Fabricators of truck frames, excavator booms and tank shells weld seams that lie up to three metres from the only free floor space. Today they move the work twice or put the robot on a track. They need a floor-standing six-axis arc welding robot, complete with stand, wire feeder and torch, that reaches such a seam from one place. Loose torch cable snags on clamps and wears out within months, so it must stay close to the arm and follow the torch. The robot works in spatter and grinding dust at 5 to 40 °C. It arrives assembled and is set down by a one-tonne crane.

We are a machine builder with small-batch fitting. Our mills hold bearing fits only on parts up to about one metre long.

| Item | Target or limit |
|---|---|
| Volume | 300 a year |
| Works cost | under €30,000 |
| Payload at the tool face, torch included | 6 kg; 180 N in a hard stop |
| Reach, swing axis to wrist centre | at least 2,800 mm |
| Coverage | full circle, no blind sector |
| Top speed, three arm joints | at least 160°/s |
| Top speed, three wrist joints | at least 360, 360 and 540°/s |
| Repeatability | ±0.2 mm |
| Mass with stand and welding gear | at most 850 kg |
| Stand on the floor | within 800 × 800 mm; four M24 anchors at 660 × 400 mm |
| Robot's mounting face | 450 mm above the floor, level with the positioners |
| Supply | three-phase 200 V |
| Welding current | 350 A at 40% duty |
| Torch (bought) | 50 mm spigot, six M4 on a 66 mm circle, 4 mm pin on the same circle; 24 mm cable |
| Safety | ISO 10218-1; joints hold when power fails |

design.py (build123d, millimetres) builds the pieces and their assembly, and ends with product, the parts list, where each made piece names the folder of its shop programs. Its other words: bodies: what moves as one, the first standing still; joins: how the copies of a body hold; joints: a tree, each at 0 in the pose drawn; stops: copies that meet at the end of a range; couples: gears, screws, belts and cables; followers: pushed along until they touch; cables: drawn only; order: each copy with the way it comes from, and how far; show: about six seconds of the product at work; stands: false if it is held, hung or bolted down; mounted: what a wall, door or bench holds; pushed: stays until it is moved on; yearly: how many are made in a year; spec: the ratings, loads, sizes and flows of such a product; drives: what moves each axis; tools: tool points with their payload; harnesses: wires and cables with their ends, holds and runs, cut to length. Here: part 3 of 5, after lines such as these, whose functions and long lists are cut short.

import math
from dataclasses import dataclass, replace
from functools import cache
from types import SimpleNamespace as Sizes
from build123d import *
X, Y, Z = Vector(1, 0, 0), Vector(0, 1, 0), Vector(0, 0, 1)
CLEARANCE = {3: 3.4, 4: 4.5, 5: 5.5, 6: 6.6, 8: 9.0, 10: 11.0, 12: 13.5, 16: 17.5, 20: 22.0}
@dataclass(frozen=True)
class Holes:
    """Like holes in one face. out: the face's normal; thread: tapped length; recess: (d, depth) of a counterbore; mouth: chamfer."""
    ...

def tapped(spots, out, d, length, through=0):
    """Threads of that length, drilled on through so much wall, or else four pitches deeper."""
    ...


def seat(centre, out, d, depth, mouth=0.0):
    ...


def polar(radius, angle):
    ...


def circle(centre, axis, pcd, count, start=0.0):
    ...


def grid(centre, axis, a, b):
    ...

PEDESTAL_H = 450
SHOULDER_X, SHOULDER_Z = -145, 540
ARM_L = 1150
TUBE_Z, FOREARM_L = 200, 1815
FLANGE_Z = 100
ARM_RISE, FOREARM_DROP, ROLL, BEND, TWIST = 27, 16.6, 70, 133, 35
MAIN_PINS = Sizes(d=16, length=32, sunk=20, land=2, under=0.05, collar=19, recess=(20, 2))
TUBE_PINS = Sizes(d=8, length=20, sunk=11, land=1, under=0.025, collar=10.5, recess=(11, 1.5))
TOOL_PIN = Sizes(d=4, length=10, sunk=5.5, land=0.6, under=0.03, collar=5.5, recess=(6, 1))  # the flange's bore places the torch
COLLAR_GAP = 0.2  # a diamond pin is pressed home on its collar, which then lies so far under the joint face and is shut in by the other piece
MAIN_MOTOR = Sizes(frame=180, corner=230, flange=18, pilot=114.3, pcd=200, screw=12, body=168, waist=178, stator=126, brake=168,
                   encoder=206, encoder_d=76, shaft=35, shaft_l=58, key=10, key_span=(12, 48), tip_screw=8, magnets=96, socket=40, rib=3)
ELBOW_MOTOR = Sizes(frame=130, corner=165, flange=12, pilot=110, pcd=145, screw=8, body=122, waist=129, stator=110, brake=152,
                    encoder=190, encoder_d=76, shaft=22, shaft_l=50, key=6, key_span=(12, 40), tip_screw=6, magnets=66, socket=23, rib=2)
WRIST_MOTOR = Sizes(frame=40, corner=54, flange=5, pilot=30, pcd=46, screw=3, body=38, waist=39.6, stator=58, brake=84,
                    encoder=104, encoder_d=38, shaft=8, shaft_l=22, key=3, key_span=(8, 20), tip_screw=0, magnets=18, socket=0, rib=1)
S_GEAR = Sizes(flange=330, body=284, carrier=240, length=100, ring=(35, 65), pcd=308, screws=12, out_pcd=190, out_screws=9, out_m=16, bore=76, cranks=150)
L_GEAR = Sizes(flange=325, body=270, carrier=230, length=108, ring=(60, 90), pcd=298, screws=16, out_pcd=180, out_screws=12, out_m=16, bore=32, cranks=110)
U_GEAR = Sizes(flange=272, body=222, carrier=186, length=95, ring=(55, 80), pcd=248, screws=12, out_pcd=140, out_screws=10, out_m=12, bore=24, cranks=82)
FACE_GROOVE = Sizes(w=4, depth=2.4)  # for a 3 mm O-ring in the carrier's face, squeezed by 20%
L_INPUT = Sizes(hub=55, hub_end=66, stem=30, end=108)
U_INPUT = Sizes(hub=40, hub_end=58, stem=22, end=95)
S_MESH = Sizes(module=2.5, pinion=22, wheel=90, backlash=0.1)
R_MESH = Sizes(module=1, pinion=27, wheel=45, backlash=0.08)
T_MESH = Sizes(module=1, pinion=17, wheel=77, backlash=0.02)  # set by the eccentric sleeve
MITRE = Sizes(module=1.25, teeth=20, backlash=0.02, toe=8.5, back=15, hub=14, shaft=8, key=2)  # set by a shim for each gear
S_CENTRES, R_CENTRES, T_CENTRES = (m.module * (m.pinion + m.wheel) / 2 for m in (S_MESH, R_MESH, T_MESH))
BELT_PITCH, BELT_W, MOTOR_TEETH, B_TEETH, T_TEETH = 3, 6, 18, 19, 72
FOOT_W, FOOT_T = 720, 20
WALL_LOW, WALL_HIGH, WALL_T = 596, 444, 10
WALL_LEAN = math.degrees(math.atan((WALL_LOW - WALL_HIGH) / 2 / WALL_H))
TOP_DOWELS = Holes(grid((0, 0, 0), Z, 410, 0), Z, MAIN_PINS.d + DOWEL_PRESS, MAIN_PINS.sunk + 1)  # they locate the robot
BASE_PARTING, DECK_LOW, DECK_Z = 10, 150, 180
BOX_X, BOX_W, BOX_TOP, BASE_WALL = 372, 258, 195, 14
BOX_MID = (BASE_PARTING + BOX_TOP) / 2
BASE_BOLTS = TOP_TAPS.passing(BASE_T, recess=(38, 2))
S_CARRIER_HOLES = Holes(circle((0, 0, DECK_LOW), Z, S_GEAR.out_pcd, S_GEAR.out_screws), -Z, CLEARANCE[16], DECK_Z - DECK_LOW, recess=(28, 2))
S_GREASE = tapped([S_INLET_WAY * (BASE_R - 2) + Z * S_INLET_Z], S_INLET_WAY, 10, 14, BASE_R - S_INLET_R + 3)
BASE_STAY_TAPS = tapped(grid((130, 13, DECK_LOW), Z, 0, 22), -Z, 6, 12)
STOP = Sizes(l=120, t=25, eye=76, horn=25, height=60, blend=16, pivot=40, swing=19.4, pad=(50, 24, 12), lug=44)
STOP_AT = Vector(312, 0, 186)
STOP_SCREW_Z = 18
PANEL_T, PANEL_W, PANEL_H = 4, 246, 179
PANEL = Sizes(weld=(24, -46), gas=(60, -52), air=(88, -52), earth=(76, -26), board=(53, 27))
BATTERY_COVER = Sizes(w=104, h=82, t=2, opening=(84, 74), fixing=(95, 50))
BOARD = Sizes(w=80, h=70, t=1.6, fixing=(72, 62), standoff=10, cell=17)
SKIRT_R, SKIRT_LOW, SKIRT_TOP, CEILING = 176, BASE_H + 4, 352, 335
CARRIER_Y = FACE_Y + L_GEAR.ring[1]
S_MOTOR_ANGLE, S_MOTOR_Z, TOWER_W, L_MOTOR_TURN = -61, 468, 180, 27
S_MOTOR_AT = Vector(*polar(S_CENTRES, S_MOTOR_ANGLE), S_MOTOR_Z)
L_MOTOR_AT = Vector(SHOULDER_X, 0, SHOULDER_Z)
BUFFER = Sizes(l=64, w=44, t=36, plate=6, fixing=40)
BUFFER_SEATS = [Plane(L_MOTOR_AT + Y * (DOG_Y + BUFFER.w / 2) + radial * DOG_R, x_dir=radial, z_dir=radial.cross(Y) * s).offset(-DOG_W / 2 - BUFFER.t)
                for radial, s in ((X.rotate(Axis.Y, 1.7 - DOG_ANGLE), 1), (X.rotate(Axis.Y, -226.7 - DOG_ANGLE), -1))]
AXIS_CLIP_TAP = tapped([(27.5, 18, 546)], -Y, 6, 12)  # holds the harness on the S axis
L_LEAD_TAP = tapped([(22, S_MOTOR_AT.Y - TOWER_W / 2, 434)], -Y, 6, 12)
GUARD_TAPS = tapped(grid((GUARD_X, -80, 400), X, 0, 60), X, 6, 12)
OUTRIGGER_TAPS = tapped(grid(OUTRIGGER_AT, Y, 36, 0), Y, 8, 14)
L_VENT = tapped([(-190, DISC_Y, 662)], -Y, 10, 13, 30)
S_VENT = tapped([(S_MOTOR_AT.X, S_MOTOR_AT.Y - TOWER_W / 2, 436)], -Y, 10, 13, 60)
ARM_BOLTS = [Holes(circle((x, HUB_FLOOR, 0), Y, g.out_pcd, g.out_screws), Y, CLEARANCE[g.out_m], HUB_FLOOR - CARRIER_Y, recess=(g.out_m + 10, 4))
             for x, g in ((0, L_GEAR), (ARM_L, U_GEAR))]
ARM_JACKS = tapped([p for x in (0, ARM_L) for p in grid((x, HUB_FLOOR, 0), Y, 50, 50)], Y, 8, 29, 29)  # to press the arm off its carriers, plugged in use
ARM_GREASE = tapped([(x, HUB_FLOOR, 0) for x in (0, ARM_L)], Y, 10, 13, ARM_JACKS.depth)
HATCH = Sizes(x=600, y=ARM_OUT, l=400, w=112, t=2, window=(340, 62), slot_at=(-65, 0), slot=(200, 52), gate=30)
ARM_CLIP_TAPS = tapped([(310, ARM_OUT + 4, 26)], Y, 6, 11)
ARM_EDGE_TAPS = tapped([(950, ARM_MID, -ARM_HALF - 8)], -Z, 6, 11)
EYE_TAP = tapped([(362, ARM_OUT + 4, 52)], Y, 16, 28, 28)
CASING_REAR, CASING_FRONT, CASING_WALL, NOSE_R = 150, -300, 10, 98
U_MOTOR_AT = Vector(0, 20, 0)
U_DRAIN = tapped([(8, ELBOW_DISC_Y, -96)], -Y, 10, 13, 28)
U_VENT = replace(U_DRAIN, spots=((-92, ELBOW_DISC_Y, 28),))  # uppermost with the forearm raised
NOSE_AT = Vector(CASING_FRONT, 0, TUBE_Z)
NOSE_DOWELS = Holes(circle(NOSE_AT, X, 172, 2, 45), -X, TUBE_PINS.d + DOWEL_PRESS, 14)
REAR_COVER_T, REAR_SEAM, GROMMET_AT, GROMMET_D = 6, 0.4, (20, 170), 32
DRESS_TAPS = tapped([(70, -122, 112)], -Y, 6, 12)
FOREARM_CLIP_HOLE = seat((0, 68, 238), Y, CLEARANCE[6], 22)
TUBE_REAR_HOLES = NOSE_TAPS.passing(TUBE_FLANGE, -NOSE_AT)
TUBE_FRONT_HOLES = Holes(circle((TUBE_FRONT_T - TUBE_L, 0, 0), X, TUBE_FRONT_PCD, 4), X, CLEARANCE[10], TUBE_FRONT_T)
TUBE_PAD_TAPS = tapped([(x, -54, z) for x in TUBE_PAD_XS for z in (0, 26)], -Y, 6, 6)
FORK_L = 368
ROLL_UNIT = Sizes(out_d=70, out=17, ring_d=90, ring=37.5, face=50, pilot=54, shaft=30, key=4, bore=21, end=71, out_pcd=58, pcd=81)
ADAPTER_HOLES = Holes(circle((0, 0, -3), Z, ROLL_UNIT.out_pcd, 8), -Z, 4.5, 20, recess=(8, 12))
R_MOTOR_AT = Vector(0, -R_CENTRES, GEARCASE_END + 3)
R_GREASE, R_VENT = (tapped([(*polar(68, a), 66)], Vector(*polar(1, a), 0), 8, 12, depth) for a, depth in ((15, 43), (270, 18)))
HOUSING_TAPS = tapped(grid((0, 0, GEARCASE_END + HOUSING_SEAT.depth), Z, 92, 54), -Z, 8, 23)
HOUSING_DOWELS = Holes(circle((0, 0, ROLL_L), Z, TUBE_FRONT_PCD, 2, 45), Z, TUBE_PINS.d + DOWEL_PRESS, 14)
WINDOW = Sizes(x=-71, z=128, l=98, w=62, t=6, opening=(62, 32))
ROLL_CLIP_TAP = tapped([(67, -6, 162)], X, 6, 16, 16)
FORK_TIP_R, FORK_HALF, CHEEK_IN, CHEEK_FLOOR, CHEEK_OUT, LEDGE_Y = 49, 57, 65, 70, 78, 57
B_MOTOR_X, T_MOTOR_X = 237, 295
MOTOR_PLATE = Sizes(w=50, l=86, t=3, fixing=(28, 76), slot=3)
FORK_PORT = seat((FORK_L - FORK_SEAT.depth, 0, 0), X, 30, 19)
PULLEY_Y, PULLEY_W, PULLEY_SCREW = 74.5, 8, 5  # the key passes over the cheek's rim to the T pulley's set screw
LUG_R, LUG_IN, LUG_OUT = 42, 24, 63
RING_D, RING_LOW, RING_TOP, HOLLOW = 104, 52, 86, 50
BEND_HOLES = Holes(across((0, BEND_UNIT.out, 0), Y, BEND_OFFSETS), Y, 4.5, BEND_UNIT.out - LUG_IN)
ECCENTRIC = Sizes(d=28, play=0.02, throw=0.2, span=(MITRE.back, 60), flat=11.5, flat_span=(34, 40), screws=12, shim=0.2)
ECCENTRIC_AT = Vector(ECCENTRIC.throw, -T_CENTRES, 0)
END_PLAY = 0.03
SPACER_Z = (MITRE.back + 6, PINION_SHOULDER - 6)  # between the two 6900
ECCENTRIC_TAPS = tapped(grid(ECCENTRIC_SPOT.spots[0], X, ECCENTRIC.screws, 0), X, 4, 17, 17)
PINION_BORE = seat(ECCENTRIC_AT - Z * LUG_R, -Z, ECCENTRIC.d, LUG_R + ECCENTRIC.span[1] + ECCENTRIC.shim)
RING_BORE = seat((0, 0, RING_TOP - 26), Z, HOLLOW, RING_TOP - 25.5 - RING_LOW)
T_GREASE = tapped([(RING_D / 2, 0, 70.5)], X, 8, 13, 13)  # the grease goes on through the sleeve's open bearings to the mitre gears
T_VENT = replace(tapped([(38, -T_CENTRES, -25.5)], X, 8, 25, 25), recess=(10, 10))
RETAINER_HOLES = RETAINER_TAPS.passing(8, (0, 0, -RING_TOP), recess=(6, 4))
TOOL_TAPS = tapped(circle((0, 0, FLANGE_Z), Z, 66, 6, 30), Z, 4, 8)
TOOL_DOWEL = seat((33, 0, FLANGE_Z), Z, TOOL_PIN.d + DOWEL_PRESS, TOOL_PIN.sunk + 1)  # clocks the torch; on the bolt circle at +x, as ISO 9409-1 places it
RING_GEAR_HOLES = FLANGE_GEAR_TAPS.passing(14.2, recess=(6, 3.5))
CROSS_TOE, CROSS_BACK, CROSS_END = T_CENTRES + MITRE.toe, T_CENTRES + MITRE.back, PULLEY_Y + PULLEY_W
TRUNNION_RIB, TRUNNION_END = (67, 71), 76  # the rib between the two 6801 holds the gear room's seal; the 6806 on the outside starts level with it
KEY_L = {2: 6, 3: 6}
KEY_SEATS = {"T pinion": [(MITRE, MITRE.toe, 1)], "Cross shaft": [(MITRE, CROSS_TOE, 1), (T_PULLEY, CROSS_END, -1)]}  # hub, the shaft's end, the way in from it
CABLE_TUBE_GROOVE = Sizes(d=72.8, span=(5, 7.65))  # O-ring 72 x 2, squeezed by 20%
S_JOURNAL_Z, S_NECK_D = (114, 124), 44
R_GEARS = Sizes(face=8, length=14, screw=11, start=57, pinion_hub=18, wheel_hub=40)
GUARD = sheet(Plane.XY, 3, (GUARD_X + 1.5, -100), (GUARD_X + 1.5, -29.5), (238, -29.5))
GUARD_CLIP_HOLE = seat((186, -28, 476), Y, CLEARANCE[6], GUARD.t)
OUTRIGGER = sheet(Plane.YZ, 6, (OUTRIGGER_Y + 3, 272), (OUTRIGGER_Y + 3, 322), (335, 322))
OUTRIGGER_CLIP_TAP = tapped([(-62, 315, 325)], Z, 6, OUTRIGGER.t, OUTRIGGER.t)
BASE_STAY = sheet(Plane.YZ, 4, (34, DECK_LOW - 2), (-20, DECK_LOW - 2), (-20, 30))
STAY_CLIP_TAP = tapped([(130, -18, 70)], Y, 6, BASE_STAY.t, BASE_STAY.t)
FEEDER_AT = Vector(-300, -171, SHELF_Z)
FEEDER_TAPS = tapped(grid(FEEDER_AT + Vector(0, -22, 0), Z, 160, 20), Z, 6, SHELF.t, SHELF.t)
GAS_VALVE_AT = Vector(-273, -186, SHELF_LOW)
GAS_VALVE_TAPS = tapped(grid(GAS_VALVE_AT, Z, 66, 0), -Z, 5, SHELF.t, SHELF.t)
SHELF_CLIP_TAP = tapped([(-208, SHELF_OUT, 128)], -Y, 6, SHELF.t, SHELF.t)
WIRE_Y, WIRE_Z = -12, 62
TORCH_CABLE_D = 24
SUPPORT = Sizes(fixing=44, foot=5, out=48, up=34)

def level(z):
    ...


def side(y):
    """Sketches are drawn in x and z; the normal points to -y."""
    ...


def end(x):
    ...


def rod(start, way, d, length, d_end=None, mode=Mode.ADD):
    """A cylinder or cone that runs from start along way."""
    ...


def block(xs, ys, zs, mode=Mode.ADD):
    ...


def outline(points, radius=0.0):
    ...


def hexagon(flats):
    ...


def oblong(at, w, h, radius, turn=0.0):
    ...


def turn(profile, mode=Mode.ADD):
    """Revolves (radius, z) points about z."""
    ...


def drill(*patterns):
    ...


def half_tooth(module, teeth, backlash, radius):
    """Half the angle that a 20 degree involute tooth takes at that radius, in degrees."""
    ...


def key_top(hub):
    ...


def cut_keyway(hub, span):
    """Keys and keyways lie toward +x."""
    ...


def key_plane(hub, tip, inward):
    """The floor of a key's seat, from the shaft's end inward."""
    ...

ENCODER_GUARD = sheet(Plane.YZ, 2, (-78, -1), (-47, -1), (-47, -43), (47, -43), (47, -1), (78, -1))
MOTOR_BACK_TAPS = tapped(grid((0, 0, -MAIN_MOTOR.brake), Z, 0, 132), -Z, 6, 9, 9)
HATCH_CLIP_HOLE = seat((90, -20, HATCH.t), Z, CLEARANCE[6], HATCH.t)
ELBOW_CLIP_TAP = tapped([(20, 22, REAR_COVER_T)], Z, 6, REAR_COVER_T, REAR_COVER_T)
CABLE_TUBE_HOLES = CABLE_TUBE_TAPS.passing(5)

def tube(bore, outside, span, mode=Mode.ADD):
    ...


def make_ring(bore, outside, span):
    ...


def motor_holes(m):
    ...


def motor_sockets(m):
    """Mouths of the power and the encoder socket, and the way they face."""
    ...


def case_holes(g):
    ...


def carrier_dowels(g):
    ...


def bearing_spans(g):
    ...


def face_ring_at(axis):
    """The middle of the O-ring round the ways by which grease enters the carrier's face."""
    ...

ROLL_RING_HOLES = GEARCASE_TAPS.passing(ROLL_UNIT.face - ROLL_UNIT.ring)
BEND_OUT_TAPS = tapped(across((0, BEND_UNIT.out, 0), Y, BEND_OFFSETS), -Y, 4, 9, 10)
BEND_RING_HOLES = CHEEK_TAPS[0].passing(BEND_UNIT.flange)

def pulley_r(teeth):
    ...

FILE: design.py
def make_belt(teeth, centres):
    with BuildPart() as belt:
        for back, mode in ((1.25, Mode.ADD), (0, Mode.SUBTRACT)):
            big, small = pulley_r(teeth) + back, pulley_r(MOTOR_TEETH) + back
            angle = math.degrees(math.acos((big - small) / centres))
            (ax, ay), (bx, by) = polar(big, angle), polar(small, angle)
            with BuildSketch():
                with BuildLine():
                    ThreePointArc((ax, ay), (-big, 0), (ax, -ay))
                    Line((ax, -ay), (centres + bx, -by))
                    ThreePointArc((centres + bx, -by), (centres + small, 0), (centres + bx, by))
                    Line((centres + bx, by), (ax, ay))
                make_face()
            extrude(amount=BELT_W, mode=mode)
    return belt.part


def make_mitre_gear():
    """Apex at the origin. The teeth are those of the back cone's spur gear."""
    m, teeth, lean = MITRE.module, MITRE.teeth, math.sqrt(0.5)
    heel, points = m * teeth / 2, []
    heights = (-1.25 * m, -0.6 * m, 0, 0.5 * m, m)
    for k in range(teeth):
        for sign, h in [(-1, h) for h in heights] + [(1, h) for h in reversed(heights)]:
            half = half_tooth(m, teeth / lean, MITRE.backlash, heel / lean + h) / lean
            points.append(polar(heel * (heel + h * lean) / (heel - h * lean), 360 * k / teeth + sign * half))
    with BuildPart() as gear:
        loft([level(z) * outline([(x * z / heel, y * z / heel) for x, y in points]) for z in (MITRE.toe, heel + m)], ruled=True)
        turn([(0, 0), (2 * heel, 0), (0, 2 * heel)], Mode.INTERSECT)
        rod((0, 0, heel), Z, MITRE.hub, MITRE.back - heel)
        drill(seat((0, 0, MITRE.back), Z, MITRE.shaft, 10, 0.4))
        cut_keyway(MITRE, (0, MITRE.back))
    return gear.part


BEARINGS = {"6801": (12, 21, 5), "6900": (10, 22, 6), "6806": (30, 42, 7), "6812": (60, 78, 10), "6817": (85, 110, 13), "RA7008": (70, 86, 8)}


def make_race(size, inner):
    bore, outside, width = BEARINGS[size]
    middle = bore + 0.32 * (outside - bore)
    if inner:
        return make_ring(bore, middle, (0, width))
    with BuildPart() as ring:
        tube(middle + 0.4, outside, (0, width))
        chamfer(ring.edges().filter_by(GeomType.CIRCLE).group_by(SortBy.RADIUS)[-1], 0.3)
    return ring.part


HEADS = {3: (5.5, 2.5), 4: (7, 3), 5: (8.5, 4), 6: (10, 5), 8: (13, 6), 10: (16, 8), 12: (18, 10), 16: (24, 14), 20: (30, 17)}  # ISO 4762: head, key


def cut_socket(key, top, depth):
    extrude(level(top) * hexagon(key), -depth, mode=Mode.SUBTRACT)


def make_screw(d, length):
    head, key = HEADS[d]
    with BuildPart() as screw:
        turn([(0, -length), (d / 2 - 0.4, -length), (d / 2, 0.4 - length), (d / 2, 0), (head / 2, 0), (head / 2, 0.9 * d), (head / 2 - 0.1 * d, d), (0, d)])
        cut_socket(key, d, 0.55 * d)
    return screw.part


def make_countersunk_screw(d, length):
    with BuildPart() as screw:
        turn([(0, -length), (d / 2, -length), (d / 2, -0.62 * d), (1.12 * d, 0), (0, 0)])  # ISO 10642
        cut_socket(round(0.63 * d), 0, 0.45 * d)
    return screw.part


def make_button_screw(d, length):
    with BuildPart() as screw:  # ISO 7380
        rod((0, 0, 0), Z, 1.9 * d, 0.55 * d)
        fillet(screw.edges().sort_by(Axis.Z)[-1], 0.45 * d)
        rod((0, 0, 0), -Z, d, length)
        cut_socket(round(0.63 * d), 0.55 * d, 0.35 * d)
    return screw.part


def make_set_screw(d, length):
    with BuildPart() as screw:
        turn([(0, -length), (d / 2 - 0.4, -length), (d / 2, 0.4 - length), (d / 2, 0), (0, 0)])
        cut_socket(d / 2, 0, 0.4 * d)
    return screw.part


def make_dowel(d, length):
    with BuildPart() as dowel:
        rod((0, 0, 0), Z, d, length)
        chamfer(dowel.edges().filter_by(GeomType.CIRCLE), d / 10)
    return dowel.part


def make_diamond_pin(p):
    """The shank is a dowel's, with a collar; the head is relieved toward x and keeps a land on each side."""
    land, waist = p.land / 2, 0.3 * p.d
    edge = math.sqrt((p.d - p.under) ** 2 / 4 - land ** 2)
    with BuildPart() as pin:
        add(make_dowel(p.d, p.length))
        with BuildSketch(level(p.sunk - COLLAR_GAP)):
            for s in (1, -1):
                add(outline([(s * land, edge), (s * waist, 0), (s * land, -edge), (s * land, -p.d), (s * p.d, -p.d), (s * p.d, p.d), (s * land, p.d)]))
        extrude(amount=p.length, mode=Mode.SUBTRACT)
        tube(p.d - p.under, 2 * p.d, (p.sunk - COLLAR_GAP, p.length), Mode.SUBTRACT)
        rod((0, 0, p.sunk - p.recess[1]), Z, p.collar, p.recess[1] - COLLAR_GAP)
    return pin.part


def make_key(width):
    with BuildPart() as key:
        with BuildSketch():
            SlotOverall(KEY_L[width], width, align=(Align.MIN, Align.CENTER))
        extrude(amount=width)
    return key.part


EYE_SHANK = 24


def make_eye_bolt():
    """The ring turns on its screw into the line of the pull."""
    with BuildPart() as bolt:
        turn([(0, -EYE_SHANK), (7, -EYE_SHANK), (8, 1 - EYE_SHANK), (8, 0), (18, 0), (18, 8), (13, 15), (0, 15)])
        with Locations(Plane((0, 0, 33), z_dir=Y)):
            Torus(24, 6.5)
        cut_socket(10, 17, 9)
    return bolt.part


def make_nut(d, spanner, height):
    with BuildPart() as nut:
        extrude(hexagon(spanner), height)
        corner = 0.1 * spanner
        turn([(d / 2, 0), (spanner / 2, 0), (0.62 * spanner, corner), (0.62 * spanner, height - corner), (spanner / 2, height), (d / 2, height)], Mode.INTERSECT)
    return nut.part


def make_o_ring(bore, cord=3):
    with BuildPart() as ring:
        Torus((bore + cord) / 2, cord / 2)
    return ring.part


UNION_L, NUT_H, LOCK_WASHER_T = 20, 5.2, 0.7
EARTH_LUG = NUT_H + 2 * LOCK_WASHER_T  # how far behind the panel it lies


def make_outlet_plug():
    with BuildPart() as plug:
        extrude(hexagon(14), 7)
        turn([(0, 0), (9, 0), (9, 5.8), (7, 7), (0, 7)], Mode.INTERSECT)
        rod((0, 0, 0), -Z, 10, 8)
    return plug.part


def make_nipple(thread, length, spanner, nose):
    """Grease nipple, hose nipple or bulkhead union, seated on its hexagon."""
    with BuildPart() as nipple:
        extrude(hexagon(spanner), 6)
        rod((0, 0, -length), Z, thread, length + 6)
        rod((0, 0, 6), Z, nose, 10)
        fillet(nipple.edges().sort_by(Axis.Z)[-1], 1.5)
        rod((0, 0, -length), Z, 3, length + 16, mode=Mode.SUBTRACT)
    return nipple.part


BUFFER_HOLES = Holes(grid((0, 0, BUFFER.t), Z, BUFFER.fixing, 0), Z, CLEARANCE[6], BUFFER.t, recess=(11, BUFFER.t - BUFFER.plate))


def make_buffer():
    with BuildPart() as buffer:
        extrude(oblong((0, 0), BUFFER.l, BUFFER.w, 4), BUFFER.t)
        fillet(buffer.edges().group_by(Axis.Z)[-1], 2)
        drill(BUFFER_HOLES)
    return buffer.part


def make_stop_pad():
    with BuildPart() as cushion:
        extrude(oblong((0, 0), *STOP.pad[:2], 2), STOP.pad[2])
    return cushion.part


def make_end_cap():
    with BuildPart() as cap:
        rod((0, 0, 0), Z, PINION_BORE.d, 7)
        rod((0, 0, 2), Z, PINION_BORE.d - 4, 5, mode=Mode.SUBTRACT)
    return cap.part


CLIP_FOOT = 2


def clip_centre(bore):
    return Vector(bore / 2 + 12, 0, bore / 2 + 2.5)


def make_clip(bore):
    """Rubber-lined clip, DIN 3016: its screw on the z axis, the cable along y."""
    with BuildPart() as clip:
        block((-8, clip_centre(bore).X), (-8, 8), (0, CLIP_FOOT))
        rod(clip_centre(bore) - Y * 8, Y, bore + 4.6, 16)
        rod(clip_centre(bore) - Y * 8, Y, bore, 16, mode=Mode.SUBTRACT)
        drill(seat((0, 0, CLIP_FOOT), Z, 6.6, CLIP_FOOT))
    return clip.part


def make_grommet():
    with BuildPart() as grommet:
        r = GROMMET_D / 2
        turn([(6.5, -8), (r - 1, -8), (r + 1, 0), (r, 0), (r, REAR_COVER_T), (r + 4, REAR_COVER_T), (r + 4, 9), (9, 14), (6.5, 14)])
    return grommet.part


TRIM_WALL = 1.5


def make_edge_trim(opening, radius, t, gap=0.5):
    """A length of rubber U-section, pushed onto the edge of an oblong opening in a wall so thick."""
    w, h = opening
    with BuildPart() as trim:
        extrude(oblong((0, 0), w, h, radius), t)
        for z in (-TRIM_WALL, t):
            extrude(level(z) * oblong((0, 0), w + 7, h + 7, radius + 3.5), TRIM_WALL)
        extrude(level(-TRIM_WALL) * oblong((0, 0), w - 2 * TRIM_WALL, h - 2 * TRIM_WALL, radius - TRIM_WALL), t + 2 * TRIM_WALL, mode=Mode.SUBTRACT)
        block((-gap / 2, gap / 2), (0, h), (-TRIM_WALL, t + TRIM_WALL), Mode.SUBTRACT)
    return trim.part


def make_fork_grommet():
    """Slit bush that grips the wrist's leads in the fork's port."""
    r = FORK_PORT.d / 2
    with BuildPart() as grommet:
        turn([(5.5, 0), (r, 0), (r, 9), (r - 1, 10), (5.5, 10), (4.5, 9), (4.5, 1)])
    return grommet.part


def make_base_socket(s):
    """Heavy-duty bulkhead housing with its insert and locking lever."""
    with BuildPart() as socket:
        extrude(oblong((0, 0), 43, s.fixing[1] + 11, 4), 4)
        extrude(oblong((0, 0), 40, s.cutout[1] + 10, 5), 29)
        extrude(level(14) * oblong((0, 0), 34, s.cutout[1] + 2, 3), 15, mode=Mode.SUBTRACT)
        block((-23, 23), (-20, 20), (12, 20))
        drill(Holes(grid((0, 0, 4), Z, *s.fixing), Z, 4.5, 4))
    return socket.part


WELD_SOCKET_L = 34
WELD_LUG = Sizes(w=24, t=4.5, palm=16, bend=3, neck=12, barrel=26, d=16.5, bore=11.5)  # tube lug for 70 mm2 and M10
WELD_SOCKET_TAP = tapped([(0, 0, -WELD_SOCKET_L)], -Z, 10, 17, 21)


def make_weld_socket():
    """Insulated socket for the 13 mm pin of an IEC 60974-12 welding plug. The lead's lug is bolted to its brass tail."""
    with BuildPart() as socket:
        extrude(oblong((0, 0), 38, 38, 4), 4)
        rod((0, 0, -22), Z, 28, 42)
        rod((0, 0, 0), -Z, 22, WELD_SOCKET_L)
        drill(Holes(grid((0, 0, 4), Z, 30, 30), Z, 3.4, 4), seat((0, 0, 20), Z, 13, 28), WELD_SOCKET_TAP)
    return socket.part


LUG_BEND = Axis((WELD_LUG.palm, 0, WELD_LUG.t + WELD_LUG.bend), -Y)


def lug_neck(angle):
    """Where the flat palm ends, looking along the barrel."""
    return Plane(Vertex(WELD_LUG.palm, 0, WELD_LUG.t / 2).rotate(LUG_BEND, angle).center(), x_dir=Y, z_dir=X.rotate(Axis.Y, -angle))


def make_weld_lug(angle):
    """As crimped: the strands fill its barrel."""
    s, neck = WELD_LUG, lug_neck(angle)
    with BuildPart() as lug:
        rod((0, 0, 0), Z, s.w, s.t)
        block((0, s.palm), (-s.w / 2, s.w / 2), (0, s.t))
        if angle:
            revolve(lug.faces().sort_by(Axis.X)[-1], LUG_BEND, angle)
        with BuildSketch(neck):
            Rectangle(s.w, s.t)
        with BuildSketch(neck.offset(s.neck)):
            Circle(s.d / 2)
        loft()
        rod(neck.offset(s.neck).origin, neck.z_dir, s.d, s.barrel)
        rod(neck.offset(s.neck + s.barrel).origin, -neck.z_dir, s.bore, 1, mode=Mode.SUBTRACT)
        drill(seat((0, 0, s.t), Z, 10.5, s.t))
    return lug.part


# ---- Bought: welding outfit

FEEDER_FOOT = FEEDER_TAPS.passing(6, -FEEDER_AT)
FEEDER_SOCKET, FEEDER_GAS, FEEDER_AIR = Vector(130, 22, 22), Vector(160, -12, -30), Vector(130, 22, 46)
FEEDER_TERMINAL, FEEDER_CONTROL = Vector(-108, -48, 42), Vector(-82, 28, 104)
FEEDER_TERMINAL_TAP = tapped([FEEDER_TERMINAL], -Y, 10, 17, 21)
FEEDER_NOSE, FEEDER_TAIL = Vector(-130, WIRE_Y, 52), Vector(318, WIRE_Y, WIRE_Z - 4)
FEEDER_DRIVE_TAPS = tapped([(-46, 6, 22), (-46, 6, 80), (15, 6, 22)], -Y, 6, 10)
POWER_PIN_TAP = tapped([FEEDER_NOSE], -X, 20, 18, 20)
INLET_TAP = tapped([FEEDER_TAIL - X * 248], X, 12, 12, 14)
GAS_TAP = tapped([FEEDER_GAS - X * 38], X, 10, 10, 12)


def make_feeder_motor():
    """Insulating foot with the geared motor and its tacho."""
    with BuildPart() as body:
        extrude(side(50) * oblong((24, 63), 212, 114, 8), 44)
        fillet(body.faces().sort_by(Axis.Y)[0].edges(), 4)
        rod((-54, 6, 108), -Y, 11, 3)  # head of the gearbox cover's screw
        rod((-54, 3, 108), Y, 5, 2.5, mode=Mode.SUBTRACT)
        block((-90, 100), (-40, 50), (0, 6))
        block((106, 122), (-24, 10), (-42, 14))
        drill(FEEDER_FOOT, FEEDER_DRIVE_TAPS, GAS_TAP)
    return body.part


def make_feeder_drive():
    """Four-roll drive housing with its pressure knobs, and the terminal that feeds the current to the torch cable."""
    with BuildPart() as drive:
        extrude(side(6) * outline([(-62, 6), (50, 6), (70, 28), (70, 74), (48, 74), (48, 94), (-62, 94)], 5), 32)
        block((FEEDER_NOSE.X, -60), (-34, 6), (28, 72))
        rod(FEEDER_TERMINAL, Y, 24, 16)
        with BuildSketch(side(-26)):  # seams of the cover and the pressure arms, and the slots round the drive roll
            with Locations((-32, 50), (14, 50)):
                Rectangle(1.2, 90)
            with Locations((42, 34)):
                Rectangle(58, 1.2)
            with Locations((-12, 58)), PolarLocations(13, 4):
                SlotOverall(11, 5)
        extrude(amount=-2, mode=Mode.SUBTRACT)
        rod((-12, -26, 58), -Y, 10, 4)
        rod((36, -26, 58), -Y, 24, 6)
        rod((36, -28, 58), -Y, 18, 4, mode=Mode.SUBTRACT)
        rod((36, -26, 58), -Y, 10, 10)
        extrude(side(-26) * oblong((55, 54), 22, 9, 3), 5)  # the cover's latch
        rod((-74, WIRE_Y - 2, 72), Z, 8, 16)
        rod((-74, WIRE_Y - 2, 86), Z, 22, 28)
        drill(FEEDER_DRIVE_TAPS.passing(32), POWER_PIN_TAP, INLET_TAP, FEEDER_TERMINAL_TAP)
    return drive.part


def make_feeder_inlet():
    """Quick coupling of the wire conduit."""
    with BuildPart() as inlet:
        for start, length, d in ((-10, 10, 12), (0, 22, 22), (22, 32, 17), (54, 66, 10), (120, 62, 20), (182, 66, 15)):
            rod((0, 0, start), Z, d, length)
        for start, spanner in ((2, 24), (28, 19), (42, 19), (124, 22)):
            extrude(level(start) * hexagon(spanner), 8)
        rod((0, 0, -10), Z, 3, 258, mode=Mode.SUBTRACT)
    return inlet.part


def make_feeder_nipple():
    with BuildPart() as nipple:
        turn([(2, -8), (5, -8), (5, 0), (8, 0), (8, 18), (6, 20), (6, 38), (2, 38)])
        extrude(hexagon(17), 8)
        rod((0, 0, 0), Z, 4, 8, mode=Mode.SUBTRACT)
    return nipple.part


BOOT_ROWS = ((0, 0, 0, 40), (-24, 0, 0, 62), (-90, 2, 4, 66), (-160, -6, 20, 52), (-215, -30, 28, 36), (-250, -48, 28, 29))  # x, z, droop, d
BOOT_END, BOOT_WAY = Vector(BOOT_ROWS[-1][0], 0, BOOT_ROWS[-1][1]), -X.rotate(Axis.Y, -BOOT_ROWS[-1][2])


def make_cable_boot():
    """The torch cable's rear plug in its leather sleeve."""
    with BuildPart() as boot:
        for x, z, droop, d in BOOT_ROWS:
            with BuildSketch(Plane((x, 0, z), x_dir=Y, z_dir=X.rotate(Axis.Y, -droop))):
                Circle(d / 2)
        loft()
        rod(BOOT_END - BOOT_WAY * 12, -BOOT_WAY, 35, 5)  # the tie that closes the sleeve
        rod((0, 0, 0), X, 20, 16)
    return boot.part


SUPPORT_EYE = Vector(0, SUPPORT.up + 14, SUPPORT.out)
SUPPORT_WAY = X.rotate(Axis.Z, -18)  # the cable rises through the eye toward the wrist


def make_cable_support():
    with BuildPart() as support:
        extrude(oblong((0, 0), SUPPORT.fixing + 16, 26, 5), SUPPORT.foot)
        extrude(end(-14) * outline([(-12, 0), (12, 0), (SUPPORT_EYE.Y, SUPPORT.out - 20), (SUPPORT_EYE.Y - 16, SUPPORT.out + 12), (-12, 22)], 4), 28)
        rod(SUPPORT_EYE - SUPPORT_WAY * 19, SUPPORT_WAY, 48, 38)
        rod(SUPPORT_EYE, Y, 24, 32)
        with Locations(SUPPORT_EYE + Y * 41):  # eye of the clamp screw
            Torus(10, 2.5)
        rod(SUPPORT_EYE + Vector(0, 20, -12), SUPPORT_WAY, 10, 34)  # hinge pin with its knob
        rod(SUPPORT_EYE + Vector(0, 22, -12) + SUPPORT_WAY * 28, SUPPORT_WAY, 18, 22)
        rod(SUPPORT_EYE - SUPPORT_WAY * 25, SUPPORT_WAY, TORCH_CABLE_D, 50, mode=Mode.SUBTRACT)
        drill(Holes(grid((0, 0, SUPPORT.foot), Z, SUPPORT.fixing, 0), Z, 5.5, SUPPORT.foot))
    return support.part


VALVE_IN, VALVE_OUT, VALVE_SOCKET = Vector(38, -12, -22), Vector(0, -8, -72), Vector(-26, 8, -46)


def make_gas_valve():
    with BuildPart() as valve:
        extrude(oblong((0, 0), 78, 40, 4), -4)
        extrude(oblong((0, 0), 52, 40, 5), -58)
        rod(VALVE_IN, -X, 12, 14)
        rod(VALVE_OUT, Z, 12, 16)
        drill(GAS_VALVE_TAPS.passing(4, -GAS_VALVE_AT))
    return valve.part


AIR_FOOT = Holes(grid((0, -22, 0), Y, 22, 0), -Y, 4.5, 22, recess=(8, 1))
AIR_VALVE_IN, AIR_VALVE_OUT, AIR_VALVE_SOCKET = Vector(6, -11, 30), Vector(12, -11, -22), Vector(-16, -22, -34)
SWITCH_IN, SWITCH_OUT, SWITCH_SOCKET = Vector(0, -34, -24), Vector(0, -34, 8), Vector(0, -14, -32)
REGULATOR_IN, REGULATOR_OUT = Vector(28, -24, 0), Vector(-28, -24, 0)


def make_air_valve():
    with BuildPart() as valve:
        block((-18, 18), (-22, 0), (-12, 12))
        block((-18, 0), (-19, -3), (-20, -12))
        extrude(side(0) * oblong((-14, -36), 32, 32, 3), 22)
        rod(AIR_VALVE_IN, -Z, 10, 20)
        rod((-8, -11, 12), Z, 8, 13)  # exhaust silencer
        rod(AIR_VALVE_OUT, Z, 10, 12)
        drill(AIR_FOOT)
    return valve.part


def make_pressure_switch():
    with BuildPart() as switch:
        extrude(side(0) * oblong((0, -8), 36, 48, 4), 22)
        for port in (SWITCH_IN, SWITCH_OUT):
            rod(port, Y, 10, 14)
        drill(AIR_FOOT)
    return switch.part


def make_regulator():
    """Filter regulator: body, gauge and bowl."""
    with BuildPart() as regulator:
        extrude(level(-20) * oblong((0, -22), 40, 44, 5), 40)
        rod((0, -24, 20), Z, 30, 16, 26)
        rod((0, -24, -20), -Z, 36, 26)
        rod((0, -24, -46), -Z, 32, 60)
        fillet(regulator.edges().sort_by(Axis.Z)[0], 12)
        rod((0, -24, -104), -Z, 10, 10)
        rod(REGULATOR_IN, -X, 11, 56)
        rod((0, -32, 18), -Y, 28, 22)
        rod((0, -54, 18), Y, 24, 1.5, mode=Mode.SUBTRACT)
        rod((0, -53.5, 18), Y, 4, 1)
        drill(replace(AIR_FOOT, spots=grid((0, -44, 0), Y, 22, 0), depth=44, recess=(8, 23)))
    return regulator.part


def make_regulator_knob():
    with BuildPart() as knob:
        rod((0, -24, 36), Z, 27, 40, 24)
        fillet(knob.edges().sort_by(Axis.Z)[-1], 3)
        drill(Holes(circle((0, -24, 77), Z, 27, 12, 15), Z, 3.6, 32))
    return knob.part


CANISTER_H = 191
CANISTER_TAP = tapped([(0, 0, 0)], -Z, 8, 14, 16)


def make_canister():
    """Travels on the transport bracket, and comes off with it."""
    with BuildPart() as can:
        turn([(0, 0), (37, 0), (39, 26), (50, 32), (50, 42), (47, 44), (47, 136), (50, 138), (50, 148), (38, 168), (41, 170), (41, 188), (38, CANISTER_H), (0, CANISTER_H)])
        for spot in circle((0, 0, 43), Z, 93, 20):
            rod(spot, Z, 7, 94)
        turn([(0, 34), (42, 34), (42, 146), (32, 166), (32, 186), (0, 186)], Mode.SUBTRACT)
        drill(CANISTER_TAP)
    return can.part


MOUNT_END, NECK_BEND, NECK_ANGLE, NECK_R, NECK_D, NOZZLE_L = 182, 245, 45, 70, 18, 76
TORCH_HOLES = TOOL_TAPS.passing(6)


def make_torch_mount():
    """Collision switch on the tool flange."""
    with BuildPart() as mount:
        turn([(0, FLANGE_Z + 12), (20.05, FLANGE_Z + 12), (20.05, FLANGE_Z - 4), (24.98, FLANGE_Z - 4), (24.98, FLANGE_Z), (38, FLANGE_Z), (38, FLANGE_Z + 6),
              (28.5, FLANGE_Z + 6), (28.5, MOUNT_END - 8), (22, MOUNT_END), (0, MOUNT_END)])
        drill(TORCH_HOLES, Holes(TOOL_DOWEL.spots, -Z, TOOL_PIN.d, TORCH_HOLES.depth, mouth=0.3))
    return mount.part


def make_torch_swivel():
    """Passes current, gas and wire to the turning torch, and the collision switch's circuit over two slip rings, so that the cable isn't twisted."""
    with BuildPart() as swivel:
        turn([(0, RING_LOW), (24.95, RING_LOW), (24.95, 59.5), (20, 61.5), (20, FLANGE_Z + 11.9), (0, FLANGE_Z + 11.9)])
    return swivel.part


def neck_path():
    with BuildLine(Plane.XZ) as path:
        Line((0, MOUNT_END), (0, NECK_BEND))
        bend = JernArc((0, NECK_BEND), (0, 1), NECK_R, NECK_ANGLE)
        Line(bend @ 1, bend @ 1 + (bend % 1) * 22)
    return path.wire()


def make_torch_neck():
    with BuildPart() as neck:
        with BuildSketch(level(MOUNT_END)):
            Circle(NECK_D / 2)
            Circle(3, mode=Mode.SUBTRACT)
        sweep(path=neck_path())
    return neck.part


def make_torch_nozzle():
    """Gas nozzle round the contact tip."""
    with BuildPart() as nozzle:
        turn([(0.7, 0), (12.5, 0), (12.5, 54), (9, NOZZLE_L), (7.5, NOZZLE_L), (10.5, 54), (10.5, 30), (4, 30), (3, NOZZLE_L - 2), (0.7, NOZZLE_L - 2)])
    return nozzle.part


# ---- Where each link stands

def frame(at, x_dir, z_dir):
    return Plane(at, x_dir=x_dir, z_dir=z_dir).location


BASE = Pos(0, 0, PEDESTAL_H)
ARM = BASE * Pos(SHOULDER_X, 0, SHOULDER_Z) * Rot(0, -ARM_RISE, 0)
CASING = ARM * Pos(ARM_L, 0, 0) * Rot(0, ARM_RISE - FOREARM_DROP, 0)
TUBE = CASING * Pos(NOSE_AT)
ROLL_CASE = CASING * frame((FORK_L - FOREARM_L, 0, TUBE_Z), Y, X)
ROLL_OUT = ROLL_CASE * Rot(0, 0, ROLL)
FORK = CASING * Pos(-FOREARM_L, 0, TUBE_Z) * Rot(ROLL, 0, 0)
WRIST = FORK * Rot(0, 270 - BEND, 0)
TOOL = WRIST * Rot(0, 0, TWIST)
S_REDUCER = BASE * Pos(0, 0, DECK_Z)
LEVER = BASE * Pos(STOP_AT)
L_CASE, L_CARRIER = BASE * frame(L_MOTOR_AT + Y * CARRIER_Y, X, -Y), ARM * frame(Y * CARRIER_Y, X, -Y)
U_CASE, U_CARRIER = CASING * frame(Y * CARRIER_Y, X, -Y), ARM * frame((ARM_L, CARRIER_Y, 0), X, -Y)
PANEL_AT = BASE * frame((BOX_X, 0, BOX_MID), Y, X)
BATTERY_AT = PANEL_AT * Pos(*PANEL.board, PANEL_T)
BOARD_AT = BATTERY_AT * frame((0, 0, BATTERY_COVER.t - BOARD.standoff), X, -Z)
REAR_COVER = CASING * frame((CASING_REAR, 0, 0), Y, X)
HATCH_AT = ARM * frame((HATCH.x, HATCH.y, 0), X, Y)
SUPPORT_PLATE = ROLL_CASE * frame((WINDOW.x, 0, WINDOW.z), Z, -X)
SUPPORT_AT = SUPPORT_PLATE * Pos(4, -14, WINDOW.t)
FEEDER = CASING * Pos(FEEDER_AT)
B_SIDE, T_SIDE = FORK * frame((0, 0, 0), X, Y), FORK * frame((0, 0, 0), X, -Y)
TRUNNION = WRIST * frame((0, 0, 0), X, -Y)
T_PINION_TURN = (180 / T_MESH.pinion - (90 + TWIST) * T_MESH.wheel / T_MESH.pinion) % (360 / T_MESH.pinion)
CROSS_SHAFT = WRIST * frame((0, 0, 0), Z, -Y) * Rot(0, 0, 180 / MITRE.teeth - T_PINION_TURN)
T_PINION = WRIST * Pos(0, -T_CENTRES, 0) * Rot(0, 0, 90 + T_PINION_TURN)

MOTORS = {  # kind, sizes, the link that carries it, place
    "S": ("Main", MAIN_MOTOR, "turret", BASE * frame(S_MOTOR_AT, X, -Z)),
    "L": ("Main", MAIN_MOTOR, "turret", BASE * frame(L_MOTOR_AT, -Z.rotate(Axis.Y, -L_MOTOR_TURN), Y)),
    "U": ("Elbow", ELBOW_MOTOR, "upper arm", CASING * frame(U_MOTOR_AT, X, Y)),
    "R": ("Wrist", WRIST_MOTOR, "upper arm", ROLL_CASE * frame(R_MOTOR_AT, -X, -Z)),
    "B": ("Wrist", WRIST_MOTOR, "fork", FORK * frame((B_MOTOR_X, LEDGE_Y, 0), Z, Y)),
    "T": ("Wrist", WRIST_MOTOR, "fork", FORK * frame((T_MOTOR_X, -LEDGE_Y, 0), -Z, -Y)),
}


def point(place, at=(0, 0, 0)):
    return [round(v, 3) for v in (place * Pos(at)).position]


def way(place, along):
    return [round(v, 6) for v in ((place * Pos(along)).position - place.position).normalized()]


# ---- Order of assembly. Each step also notes its copies' places and bodies.
# Screws are class 12.9; they, the set screws and the nuts go in with thread locker, which also seals every thread that opens into a grease room
# Pressed bearing rings get retaining compound as well, and only the press is listed
# The rubber jackets of seals and of the end cap are about 0.3 over their seats, and are drawn as fitted

PLACES, BODIES, JOINS = {}, {"base": []}, []


def put(piece, body, *places, out=Z, travel=60, join=None):
    """Copies of a piece, which come in against their own axis out. join: (the copy that holds them, how)."""
    names = []
    for place in places:
        PLACES.setdefault(piece, []).append(place)
        names.append(f"{piece}-{len(PLACES[piece])}")
    BODIES.setdefault(body, []).extend(names)
    JOINS.extend([name, *join] for name in names if join)
    return {"put": names, "from": way(places[0], out), "travel": travel}


def together(first, *others):
    """The parts of one bought unit."""
    return {**first, "put": [name for step in (first, *others) for name in step["put"]]}


def group(name, place, out, travel, *steps):
    return [{"group": name, "steps": list(steps)}, {"put": ["@" + name], "from": way(place, out), "travel": travel}]


def over(place, holes, lift=0.0):
    """A place at the mouth of each hole, or on the floor of its counterbore."""
    sunk = holes.recess[1] if holes.recess else 0
    return [place * Plane(Vector(p) + holes.out * (lift - sunk), z_dir=holes.out).location for p in holes.spots]


def screws(d, length, body, place, holes, lift=0.0):
    return put(f"Screw M{d}x{length}", body, *over(place, holes, lift), travel=length + 5)


def locating_pins(p, body, place, holes, holder):
    """A dowel in the first hole, and in the second a diamond pin with its reliefs toward the dowel."""
    first, second = (spot - holes.out * p.sunk for spot in holes.spots)
    return [put(f"{kind} {p.d}x{p.length}", body, place * frame(spot, first - second, holes.out), join=(holder, "press"))
            for kind, spot in (("Dowel", first), ("Diamond pin", second))]


def from_aside(step, place, holes, reach=250):
    """The same copies one by one, each brought in from its own side before it goes down its hole."""
    middle, lift = sum(holes.spots, Vector()) / len(holes.spots), list(Vector(step["from"]) * step["travel"])
    return [{"put": [name], "path": [lift, list(Vector(way(place, spot - middle)) * reach)]} for name, spot in zip(step["put"], holes.spots)]


def set_screw(body, place, hub, z):
    """Bears on the hub's key."""
    return put("Set screw M3x3", body, place * frame((key_top(hub) + 3, 0, z), Y, X), travel=36)


def shaft_key(shaft, k, body, place):
    hub, tip, inward = KEY_SEATS[shaft][k]
    return put(f"Key {hub.key}x{KEY_L[hub.key]}", body, place * key_plane(hub, tip, inward).location, travel=10, join=(f"{shaft}-1", "glue"))


def nuts(piece, body, place, holes, gap=0.0):
    """On the far side of through holes."""
    return put(piece, body, *(spot * Rot(180, 0, 0) for spot in over(place, holes, -holes.depth - gap)), travel=25)


def bearing(size, place, inner, outer, out=Z, travel=40):
    """inner, outer: each ring's body and the copy that it is pressed on, if it isn't left to slide."""
    rings = [put(f"Bearing {size} {ring}", body, place, out=out, travel=travel, join=seat and (seat, "press")) for ring, (body, seat) in (("inner", inner), ("outer", outer))]
    return together(*rings)


def motor(axis):
    kind, _, body, place = MOTORS[axis]
    return together(*(put(f"{kind} motor {part}", f"{axis} rotor" if part == "rotor" else body, place, out=-Z) for part in ("stator", "rotor", "brake", "encoder")))


def motor_copy(axis, part):
    kind = MOTORS[axis][0]
    return f"{kind} motor {part}-{[a for a in MOTORS if MOTORS[a][0] == kind].index(axis) + 1}"


def motor_screws(axis, length):
    _, m, body, place = MOTORS[axis]
    return screws(m.screw, length, body, place, motor_holes(m))


def plug_places(axis):
    _, m, _, place = MOTORS[axis]
    (power, encoder), out = motor_sockets(m)
    return place * frame(power, {"S": Z, "L": -Z, "U": Y}[axis], out), place * frame(encoder, Z, out)


def plugs(axis):
    return [put(piece, MOTORS[axis][2], place, travel=14) for piece, place in zip((f"{MOTORS[axis][0]} motor plug", "Encoder plug"), plug_places(axis))]


def reducer(axis, g, case, case_body, carrier, carrier_body):
    unit = together(put(f"{axis} reducer case", case_body, case), put(f"{axis} reducer carrier", carrier_body, carrier),
                    put(f"{axis} main bearing", case_body, *(case * Pos(0, 0, low) for low, _ in bearing_spans(g))),
                    put(f"{axis} reducer seal", case_body, case * Pos(0, 0, 9)))
    pins = [] if g is S_GEAR else locating_pins(MAIN_PINS, carrier_body, carrier, carrier_dowels(g), f"{axis} reducer carrier-1")
    return group(f"{axis} reducer", case, -Z, 130, unit, *pins, put(f"{axis} O-ring", case_body, case * Pos(0, 0, g.ring[1] + 8)),
                 put(f"{axis} face O-ring", carrier_body, carrier * Pos(face_ring_at(axis) + Z * (FACE_GROOVE.depth / 2)), out=-Z, travel=20))


CLIPS = {  # bore, body, place
    "stay": (31, "base", BASE * frame(STAY_CLIP_TAP.spots[0], -Z, Y)),
    "axis": (31, "turret", BASE * frame(AXIS_CLIP_TAP.spots[0], -X, -Y)),
    "guard": (31, "turret", BASE * frame(GUARD_CLIP_HOLE.spots[0], X, Y)),
    "tower": (13, "turret", BASE * frame(L_LEAD_TAP.spots[0], (-0.3, 0, -1), -Y)),
    "outrigger": (25, "turret", BASE * frame(OUTRIGGER_CLIP_TAP.spots[0], X, Z)),
    "arm": (25, "lower arm", ARM * frame(ARM_CLIP_TAPS.spots[0], -Z, Y)),
    "hatch": (25, "lower arm", HATCH_AT * frame(Vector(HATCH_CLIP_HOLE.spots[0]) - Z * HATCH.t, Y, -Z)),
    "arm edge": (25, "lower arm", ARM * frame(ARM_EDGE_TAPS.spots[0], (-1, -1, 0), -Z)),
    "elbow": (25, "upper arm", REAR_COVER * frame(ELBOW_CLIP_TAP.spots[0], -Y, Z)),
    "dress": (38, "upper arm", CASING * frame(DRESS_TAPS.spots[0], Z, -Y)),
    "shelf": (38, "upper arm", CASING * frame(SHELF_CLIP_TAP.spots[0], Z, -Y)),
    "forearm": (11, "upper arm", CASING * frame(Vector(FOREARM_CLIP_HOLE.spots[0]) - Y * FOREARM_CLIP_HOLE.depth, -Z, -Y)),
    "roll": (7, "upper arm", ROLL_CASE * frame(Vector(ROLL_CLIP_TAP.spots[0]) - X * ROLL_CLIP_TAP.depth, Y, -X)),
    "tube": (25, "upper arm", TUBE * frame(TUBE_PAD_TAPS.spots[2], -Z, -Y)),  # keeps the torch cable close
}


def clip(name, screw):
    bore, body, place = CLIPS[name]
    return [put(f"Clip {bore}", body, place, travel=20), screws(6, screw, body, place, seat((0, 0, CLIP_FOOT), Z, 6, 0))]


def bolted_clip(name, screw, place, hole):
    """A clip behind a wall, on a screw through it."""
    bore, body, at = CLIPS[name]
    return [screws(6, screw, body, place, hole), put(f"Clip {bore}", body, at, travel=20), nuts("Nut M6", body, place, hole, CLIP_FOOT)]


def earth_point(body, place, tap):
    """The lug lies between the serrated washer and the screw's head."""
    return [put("Lock washer", body, *over(place, tap), travel=10), put("Bonding screw", body, *over(place, tap, LOCK_WASHER_T + 1), travel=17)]


LUG_ANGLES = {"Weld lug": 0, "Angle lug": 90}


def weld_terminal(lug, body, place, tap, toward):
    return [put(lug, body, place * frame(tap.spots[0], toward, tap.out), travel=10),
            put("Terminal washer", body, *over(place, tap, WELD_LUG.t), travel=10), put("Terminal screw", body, *over(place, tap, WELD_LUG.t + 2), travel=30)]


def grease_ports(body, place, inlet, vent):
    return [put("Grease nipple", body, *over(place, inlet), travel=15), put("Vent plug", body, *over(place, vent, -2), travel=25)]


def grease_fitting(piece, body, place, *taps):
    return put(piece, body, *(at for tap in taps for at in over(place, tap)), travel=15)


def stop_pad_place(s):
    """Against the lever's flank at one end of its swing."""
    return LEVER * Rot(0, 0, -s * STOP.swing) * frame((16 - STOP.l, s * STOP.horn / 2, STOP.pad[1] / 2), X, Y * s)


def wall_place(angle):
    lean = math.radians(WALL_LEAN)
    return Rot(0, 0, angle) * frame((0, -WALL_LOW / 2, FOOT_T + WALL_T * math.sin(lean)), X, (0, -math.cos(lean), math.sin(lean)))


PEDESTAL_STEPS = [  # MAG fillet welds
    put("Pedestal foot", "base", Location()),
    *(put(piece, "base", wall_place(angle), join=("Pedestal foot-1", "weld"))
      for piece, angle in (("Pedestal end", 90), ("Pedestal end", 270), ("Pedestal side", 0), ("Pedestal side", 180))),
    put("Pedestal top", "base", BASE),
    *locating_pins(MAIN_PINS, "base", BASE, TOP_DOWELS, "Pedestal top-1"),
]
JOINS += [[f"Pedestal {wall}-{k}", "Pedestal top-1", "weld"] for wall in ("side", "end") for k in (1, 2)]
JOINS += [[f"Pedestal side-{j}", f"Pedestal end-{k}", "weld"] for j in (1, 2) for k in (1, 2)]

SWING_STEPS = [
    *group("swing", BASE, Z, 60,
           put("Turret", "turret", BASE),
           put("Seal 70x98", "turret", BASE * frame((0, 0, CEILING + 25), X, -Z), travel=160, join=("Turret-1", "press")),
           *group("centre gear", BASE, -Z, 150,  # its bearing is pressed on at the bench, with the gear standing on the anvil
                  put("S centre gear", "centre gear", S_REDUCER * Rot(0, 0, S_MOTOR_ANGLE + (180 + S_MOTOR_ANGLE) * S_MESH.pinion / S_MESH.wheel + 180 / S_MESH.wheel)),
                  bearing("6817", BASE * Pos(0, 0, CEILING), ("centre gear", "S centre gear-1"), ("turret", None))),
           *reducer("S", S_GEAR, S_REDUCER, "turret", S_REDUCER, "base"),
           screws(12, 50, "turret", S_REDUCER, case_holes(S_GEAR)),
           *group("cable tube", S_REDUCER, -Z, 200, put("Cable tube", "base", S_REDUCER),
                  put("Tube O-ring", "base", S_REDUCER * Pos(0, 0, sum(CABLE_TUBE_GROOVE.span) / 2), travel=200)),
           screws(5, 12, "base", S_REDUCER, CABLE_TUBE_HOLES),
           put("Base", "base", BASE, out=-Z),
           screws(16, 50, "base", BASE, S_CARRIER_HOLES),
           *group("base stay", BASE, -Z, 160, put("Base stay", "base", BASE), *clip("stay", 8)),
           {"put": screws(6, 12, "base", BASE, BASE_STAY_TAPS, BASE_STAY.t)["put"], "path": [[0, 0, -45], [-70, 0, 0], [0, 0, -120]]}),
    *from_aside(put("Washer M20", "base", *over(BASE, BASE_BOLTS), travel=20), BASE, BASE_BOLTS),
    *from_aside(screws(20, 55, "base", BASE, BASE_BOLTS, 3), BASE, BASE_BOLTS),
    {**put("Stop pad", "base", stop_pad_place(1), stop_pad_place(-1), travel=30, join=("Base-1", "glue")), "from": list(Z)},
    put("Stop lever", "stop lever", LEVER, travel=30),
    put("Stop pivot", "base", LEVER, travel=95),
    put("Screw M8x90", "base", LEVER * Pos(0, 0, STOP_SCREW_Z), travel=110),
    *clip("axis", 12),
    *group("S drive", BASE, Z, 200,
           put("S pinion", "S rotor", S_DRIVE := MOTORS["S"][3]),
           bearing("6812", S_DRIVE * Pos(0, 0, S_JOURNAL_Z[0]), ("S rotor", "S pinion-1"), ("turret", None), travel=70),
           put("Seal 65x85", "turret", S_DRIVE * Pos(0, 0, 3), out=-Z, join=("Turret-1", "press")),
           motor("S"),
           put("Screw M8x70", "S rotor", S_DRIVE * Pos(0, 0, L_INPUT.end), travel=140)),
    motor_screws("S", 35),
]
JOINS += [["Bearing 6817 outer-1", "Turret-1", "glue"]]  # anaerobic retaining compound, so that no pressing force passes through the balls

SHOULDER_STEPS = [
    *reducer("L", L_GEAR, L_CASE, "turret", L_CARRIER, "lower arm"),
    screws(12, 50, "turret", L_CASE, case_holes(L_GEAR)),
    *(step for face in BUFFER_SEATS for step in (put("Buffer", "turret", BASE * face.location), screws(6, 16, "turret", BASE * face.location, BUFFER_HOLES))),
    put("Seal 55x72", "turret", MOTORS["L"][3] * Pos(0, 0, 11), out=-Z, join=("Turret-1", "press")),
    *group("L drive", BASE, -Y, 130, motor("L"), put("L input gear", "L rotor", MOTORS["L"][3]),
           put("Screw M8x70", "L rotor", MOTORS["L"][3] * Pos(0, 0, L_INPUT.end), travel=80)),
    motor_screws("L", 35),
    put("Encoder guard", "turret", MOTORS["L"][3] * Pos(0, 0, -MAIN_MOTOR.brake), out=-Z),
    screws(6, 10, "turret", MOTORS["L"][3], MOTOR_BACK_TAPS, ENCODER_GUARD.t),
    grease_fitting("Inlet nipple", "base", BASE, S_GREASE), grease_fitting("Outlet plug", "turret", BASE, S_VENT, L_VENT),
    put("Cable guard", "turret", BASE, out=X),
    screws(6, 12, "turret", BASE, GUARD_TAPS, GUARD.t),
    put("Cable outrigger", "turret", BASE, out=Y),
    screws(8, 16, "turret", BASE, OUTRIGGER_TAPS, OUTRIGGER.t),
    *clip("guard", 12), nuts("Nut M6", "turret", BASE, GUARD_CLIP_HOLE), *clip("outrigger", 8), *clip("tower", 12),
    put("Lower arm", "lower arm", ARM, out=Y, travel=80),
    screws(16, 50, "lower arm", ARM, ARM_BOLTS[0]),
    put("Eye bolt", "lower arm", ARM * frame(EYE_TAP.spots[0], Z.rotate(Axis.Y, ARM_RISE), Y), travel=35),
]

ELBOW_STEPS = [
    *group("elbow", CASING, -Y, 60,
           put("Casing", "upper arm", CASING),
           *reducer("U", U_GEAR, U_CASE, "upper arm", U_CARRIER, "lower arm"),
           screws(12, 50, "upper arm", U_CASE, case_holes(U_GEAR)),
           put("Seal 40x55", "upper arm", MOTORS["U"][3] * Pos(0, 0, 10), out=-Z, join=("Casing-1", "press"))),
    screws(12, 50, "lower arm", ARM, ARM_BOLTS[1]),
    *group("U drive", CASING, -Y, 240, motor("U"), put("U input gear", "U rotor", MOTORS["U"][3]),
           put("Screw M6x60", "U rotor", MOTORS["U"][3] * Pos(0, 0, U_INPUT.end), travel=70)),
    motor_screws("U", 30),
    grease_fitting("Inlet nipple", "lower arm", ARM, ARM_GREASE), grease_fitting("Outlet plug", "upper arm", CASING, U_VENT, U_DRAIN),
    put("Set screw M8x8", "lower arm", *over(ARM, ARM_JACKS), travel=15),
    *bolted_clip("forearm", 35, CASING, FOREARM_CLIP_HOLE),
    *locating_pins(TUBE_PINS, "upper arm", CASING, NOSE_DOWELS, "Casing-1"),
    put("Forearm tube", "upper arm", TUBE, out=-X),
    screws(10, 40, "upper arm", TUBE, TUBE_REAR_HOLES),
]

ROLL_STEPS = [
    *group("roll housing", ROLL_CASE, -Z, 40,
           put("Roll housing", "upper arm", ROLL_CASE),
           *locating_pins(TUBE_PINS, "upper arm", ROLL_CASE, HOUSING_DOWELS, "Roll housing-1"),
           *clip("roll", 12)),
    *from_aside(screws(10, 30, "upper arm", TUBE, TUBE_FRONT_HOLES), TUBE, TUBE_FRONT_HOLES, 120),
    *group("roll drive", ROLL_CASE, -Z, 130,
           put("Roll gearcase", "upper arm", ROLL_CASE),
           *group("R reducer", ROLL_CASE, -Z, 70,
                  together(put("R flexspline", "upper arm", ROLL_CASE), put("R circular spline", "fork", ROLL_OUT),
                           put("R wave generator", "R input", R_INPUT := ROLL_CASE * Rot(0, 0, -90 - 90 * R_MESH.pinion / R_MESH.wheel + 180 / R_MESH.wheel))),
                  put("R wheel", "R input", R_INPUT * Pos(0, 0, R_GEARS.start), join=("R wave generator-1", "glue")),
                  set_screw("R input", R_INPUT, ROLL_UNIT, R_GEARS.start + R_GEARS.screw)),
           screws(4, 20, "upper arm", ROLL_CASE, ROLL_RING_HOLES),
           *group("R drive", ROLL_CASE, Z, 40, motor("R"),
                  put("R pinion", "R rotor", R_PINION := ROLL_CASE * Pos(0, -R_CENTRES, R_GEARS.start) * Rot(0, 0, 180), out=-Z, join=(motor_copy("R", "rotor"), "glue")),
                  set_screw("R rotor", R_PINION, WRIST_MOTOR, R_GEARS.screw)),
           motor_screws("R", 10),
           put("Seal 20x28", "upper arm", ROLL_CASE * frame((0, 0, R_MOTOR_AT.Z - 1), X, -Z), out=-Z, travel=120, join=("Roll gearcase-1", "press")),
           *grease_ports("upper arm", ROLL_CASE, R_GREASE, R_VENT)),
    screws(8, 50, "upper arm", ROLL_CASE, HOUSING_TAPS, HOUSING_TAPS.spots[0].Z - ROLL_UNIT.face),
    put("Seal 105x125", "upper arm", ROLL_CASE * Pos(0, 0, 11), out=-Z, join=("Roll gearcase-1", "press")),
    *group("fork adapter", ROLL_OUT, -Z, 90,  # the sleeve is pressed in at the bench, with the adapter on a ring anvil
           put("Fork adapter", "fork", ROLL_OUT),
           put("Roll sleeve", "fork", ROLL_OUT, out=-Z, travel=90, join=("Fork adapter-1", "press"))),
    screws(4, 16, "fork", ROLL_OUT, ADAPTER_HOLES),
]


def belt_drive(axis, side_frame, centres, taps):
    """A wrist motor on its plate, and its belt. Each pulley is keyed, and bonded so that it has no play."""
    place, rotor = MOTORS[axis][3], f"{axis} rotor"
    pulley = place * Pos(0, 0, PULLEY_Y - LEDGE_Y)
    return [*group(f"{axis} drive", side_frame, Z, 140, put("Motor plate", "fork", side_frame * Pos(centres, 0, LEDGE_Y)), motor(axis), motor_screws(axis, 8),
                   put("Motor pulley", rotor, pulley, join=(motor_copy(axis, "rotor"), "glue")), set_screw(rotor, pulley, WRIST_MOTOR, -3.5)),
            screws(4, 10, "fork", FORK, taps, MOTOR_PLATE.t),
            put(f"{axis} belt", "fork", side_frame * Pos(0, 0, PULLEY_Y + 1), travel=20)]


WRIST_STEPS = [
    *group("wrist", FORK, -X, 40,
           put("Fork", "fork", FORK),
           *group("wrist body", FORK, -Z, 160,
                  put("Wrist body", "wrist", WRIST),
                  put("Sleeve shim", "wrist", (SLEEVE := WRIST * Pos(ECCENTRIC_AT)) * Pos(0, 0, ECCENTRIC.span[1]), out=-Z, travel=110),
                  *group("T pinion shaft", WRIST, -Z, 125,
                         put("T pinion", "T pinion", T_PINION),
                         bearing("6900", T_PINION * Pos(0, 0, SPACER_Z[1]), ("T pinion", "T pinion-1"), ("wrist", None), -Z, 60),
                         put("Pinion spacer", "T pinion", T_PINION, out=-Z),
                         put("Eccentric sleeve", "wrist", WRIST * Pos(0, -T_CENTRES, 0), out=-Z, travel=70),
                         bearing("6900", T_PINION * Pos(0, 0, MITRE.back), ("T pinion", "T pinion-1"), ("wrist", None), -Z),
                         shaft_key("T pinion", 0, "T pinion", T_PINION),
                         put("Mitre gear", "T pinion", T_PINION, out=-Z, join=("T pinion-1", "press"))),
                  put("Set screw M4x12", "wrist", *over(WRIST, ECCENTRIC_TAPS, ECCENTRIC.throw + ECCENTRIC.flat + 12 - ECCENTRIC_TAPS.spots[0].X), travel=25),
                  put("End cap", "wrist", SLEEVE * Pos(0, 0, 3 - LUG_R), out=-Z, join=("Wrist body-1", "press")),
                  put("Seal 55x63", "wrist", *over(WRIST, RING_BORE), join=("Wrist body-1", "press")),
                  *group("flange", WRIST, Z, 40,
                         put("Tool flange", "flange", TOOL),
                         put("Diamond pin 4x10", "flange", TOOL * Pos(TOOL_DOWEL.spots[0]) * Pos(0, 0, -TOOL_PIN.sunk), travel=15, join=("Tool flange-1", "press")),
                         bearing("RA7008", WRIST * Pos(0, 0, RING_TOP - 8), ("flange", "Tool flange-1"), ("wrist", "Wrist body-1"), -Z),
                         put("Ring gear", "flange", TOOL, out=-Z),
                         screws(3, 16, "flange", TOOL, RING_GEAR_HOLES)),
                  put("Bearing retainer", "wrist", WRIST * Pos(0, 0, RING_TOP)),
                  screws(3, 10, "wrist", WRIST * Pos(0, 0, RING_TOP), RETAINER_HOLES),
                  *grease_ports("wrist", WRIST, T_GREASE, T_VENT)),
           together(put("B circular spline", "fork", FORK, out=Y), put("B flexspline", "wrist", WRIST), put("B wave generator", "B input", B_SIDE)),
           screws(3, 8, "fork", FORK, BEND_RING_HOLES),
           screws(4, 30, "wrist", WRIST, BEND_OUT_TAPS, BEND_HOLES.depth),
           put("Mitre shim", "wrist", TRUNNION * Pos(0, 0, LUG_OUT)),
           *group("trunnion", T_SIDE, Z, 50,
                  put("Cross shaft", "cross shaft", CROSS_SHAFT),
                  bearing("6801", TRUNNION * Pos(0, 0, CROSS_BACK), ("cross shaft", "Cross shaft-1"), ("wrist", None), -Z),
                  shaft_key("Cross shaft", 0, "cross shaft", CROSS_SHAFT),
                  put("Mitre gear", "cross shaft", CROSS_SHAFT * Pos(0, 0, T_CENTRES), out=-Z, join=("Cross shaft-1", "press")),
                  *group("sealed trunnion", TRUNNION, Z, 40, put("Trunnion", "wrist", TRUNNION),
                         put("Seal 12x19", "wrist", TRUNNION * frame((0, 0, TRUNNION_RIB[1] - 0.5), X, -Z), travel=20, join=("Trunnion-1", "press"))),
                  bearing("6801 2RS", TRUNNION * Pos(0, 0, TRUNNION_RIB[1] + END_PLAY), ("cross shaft", "Cross shaft-1"), ("wrist", None)),
                  shaft_key("Cross shaft", 1, "cross shaft", CROSS_SHAFT)),
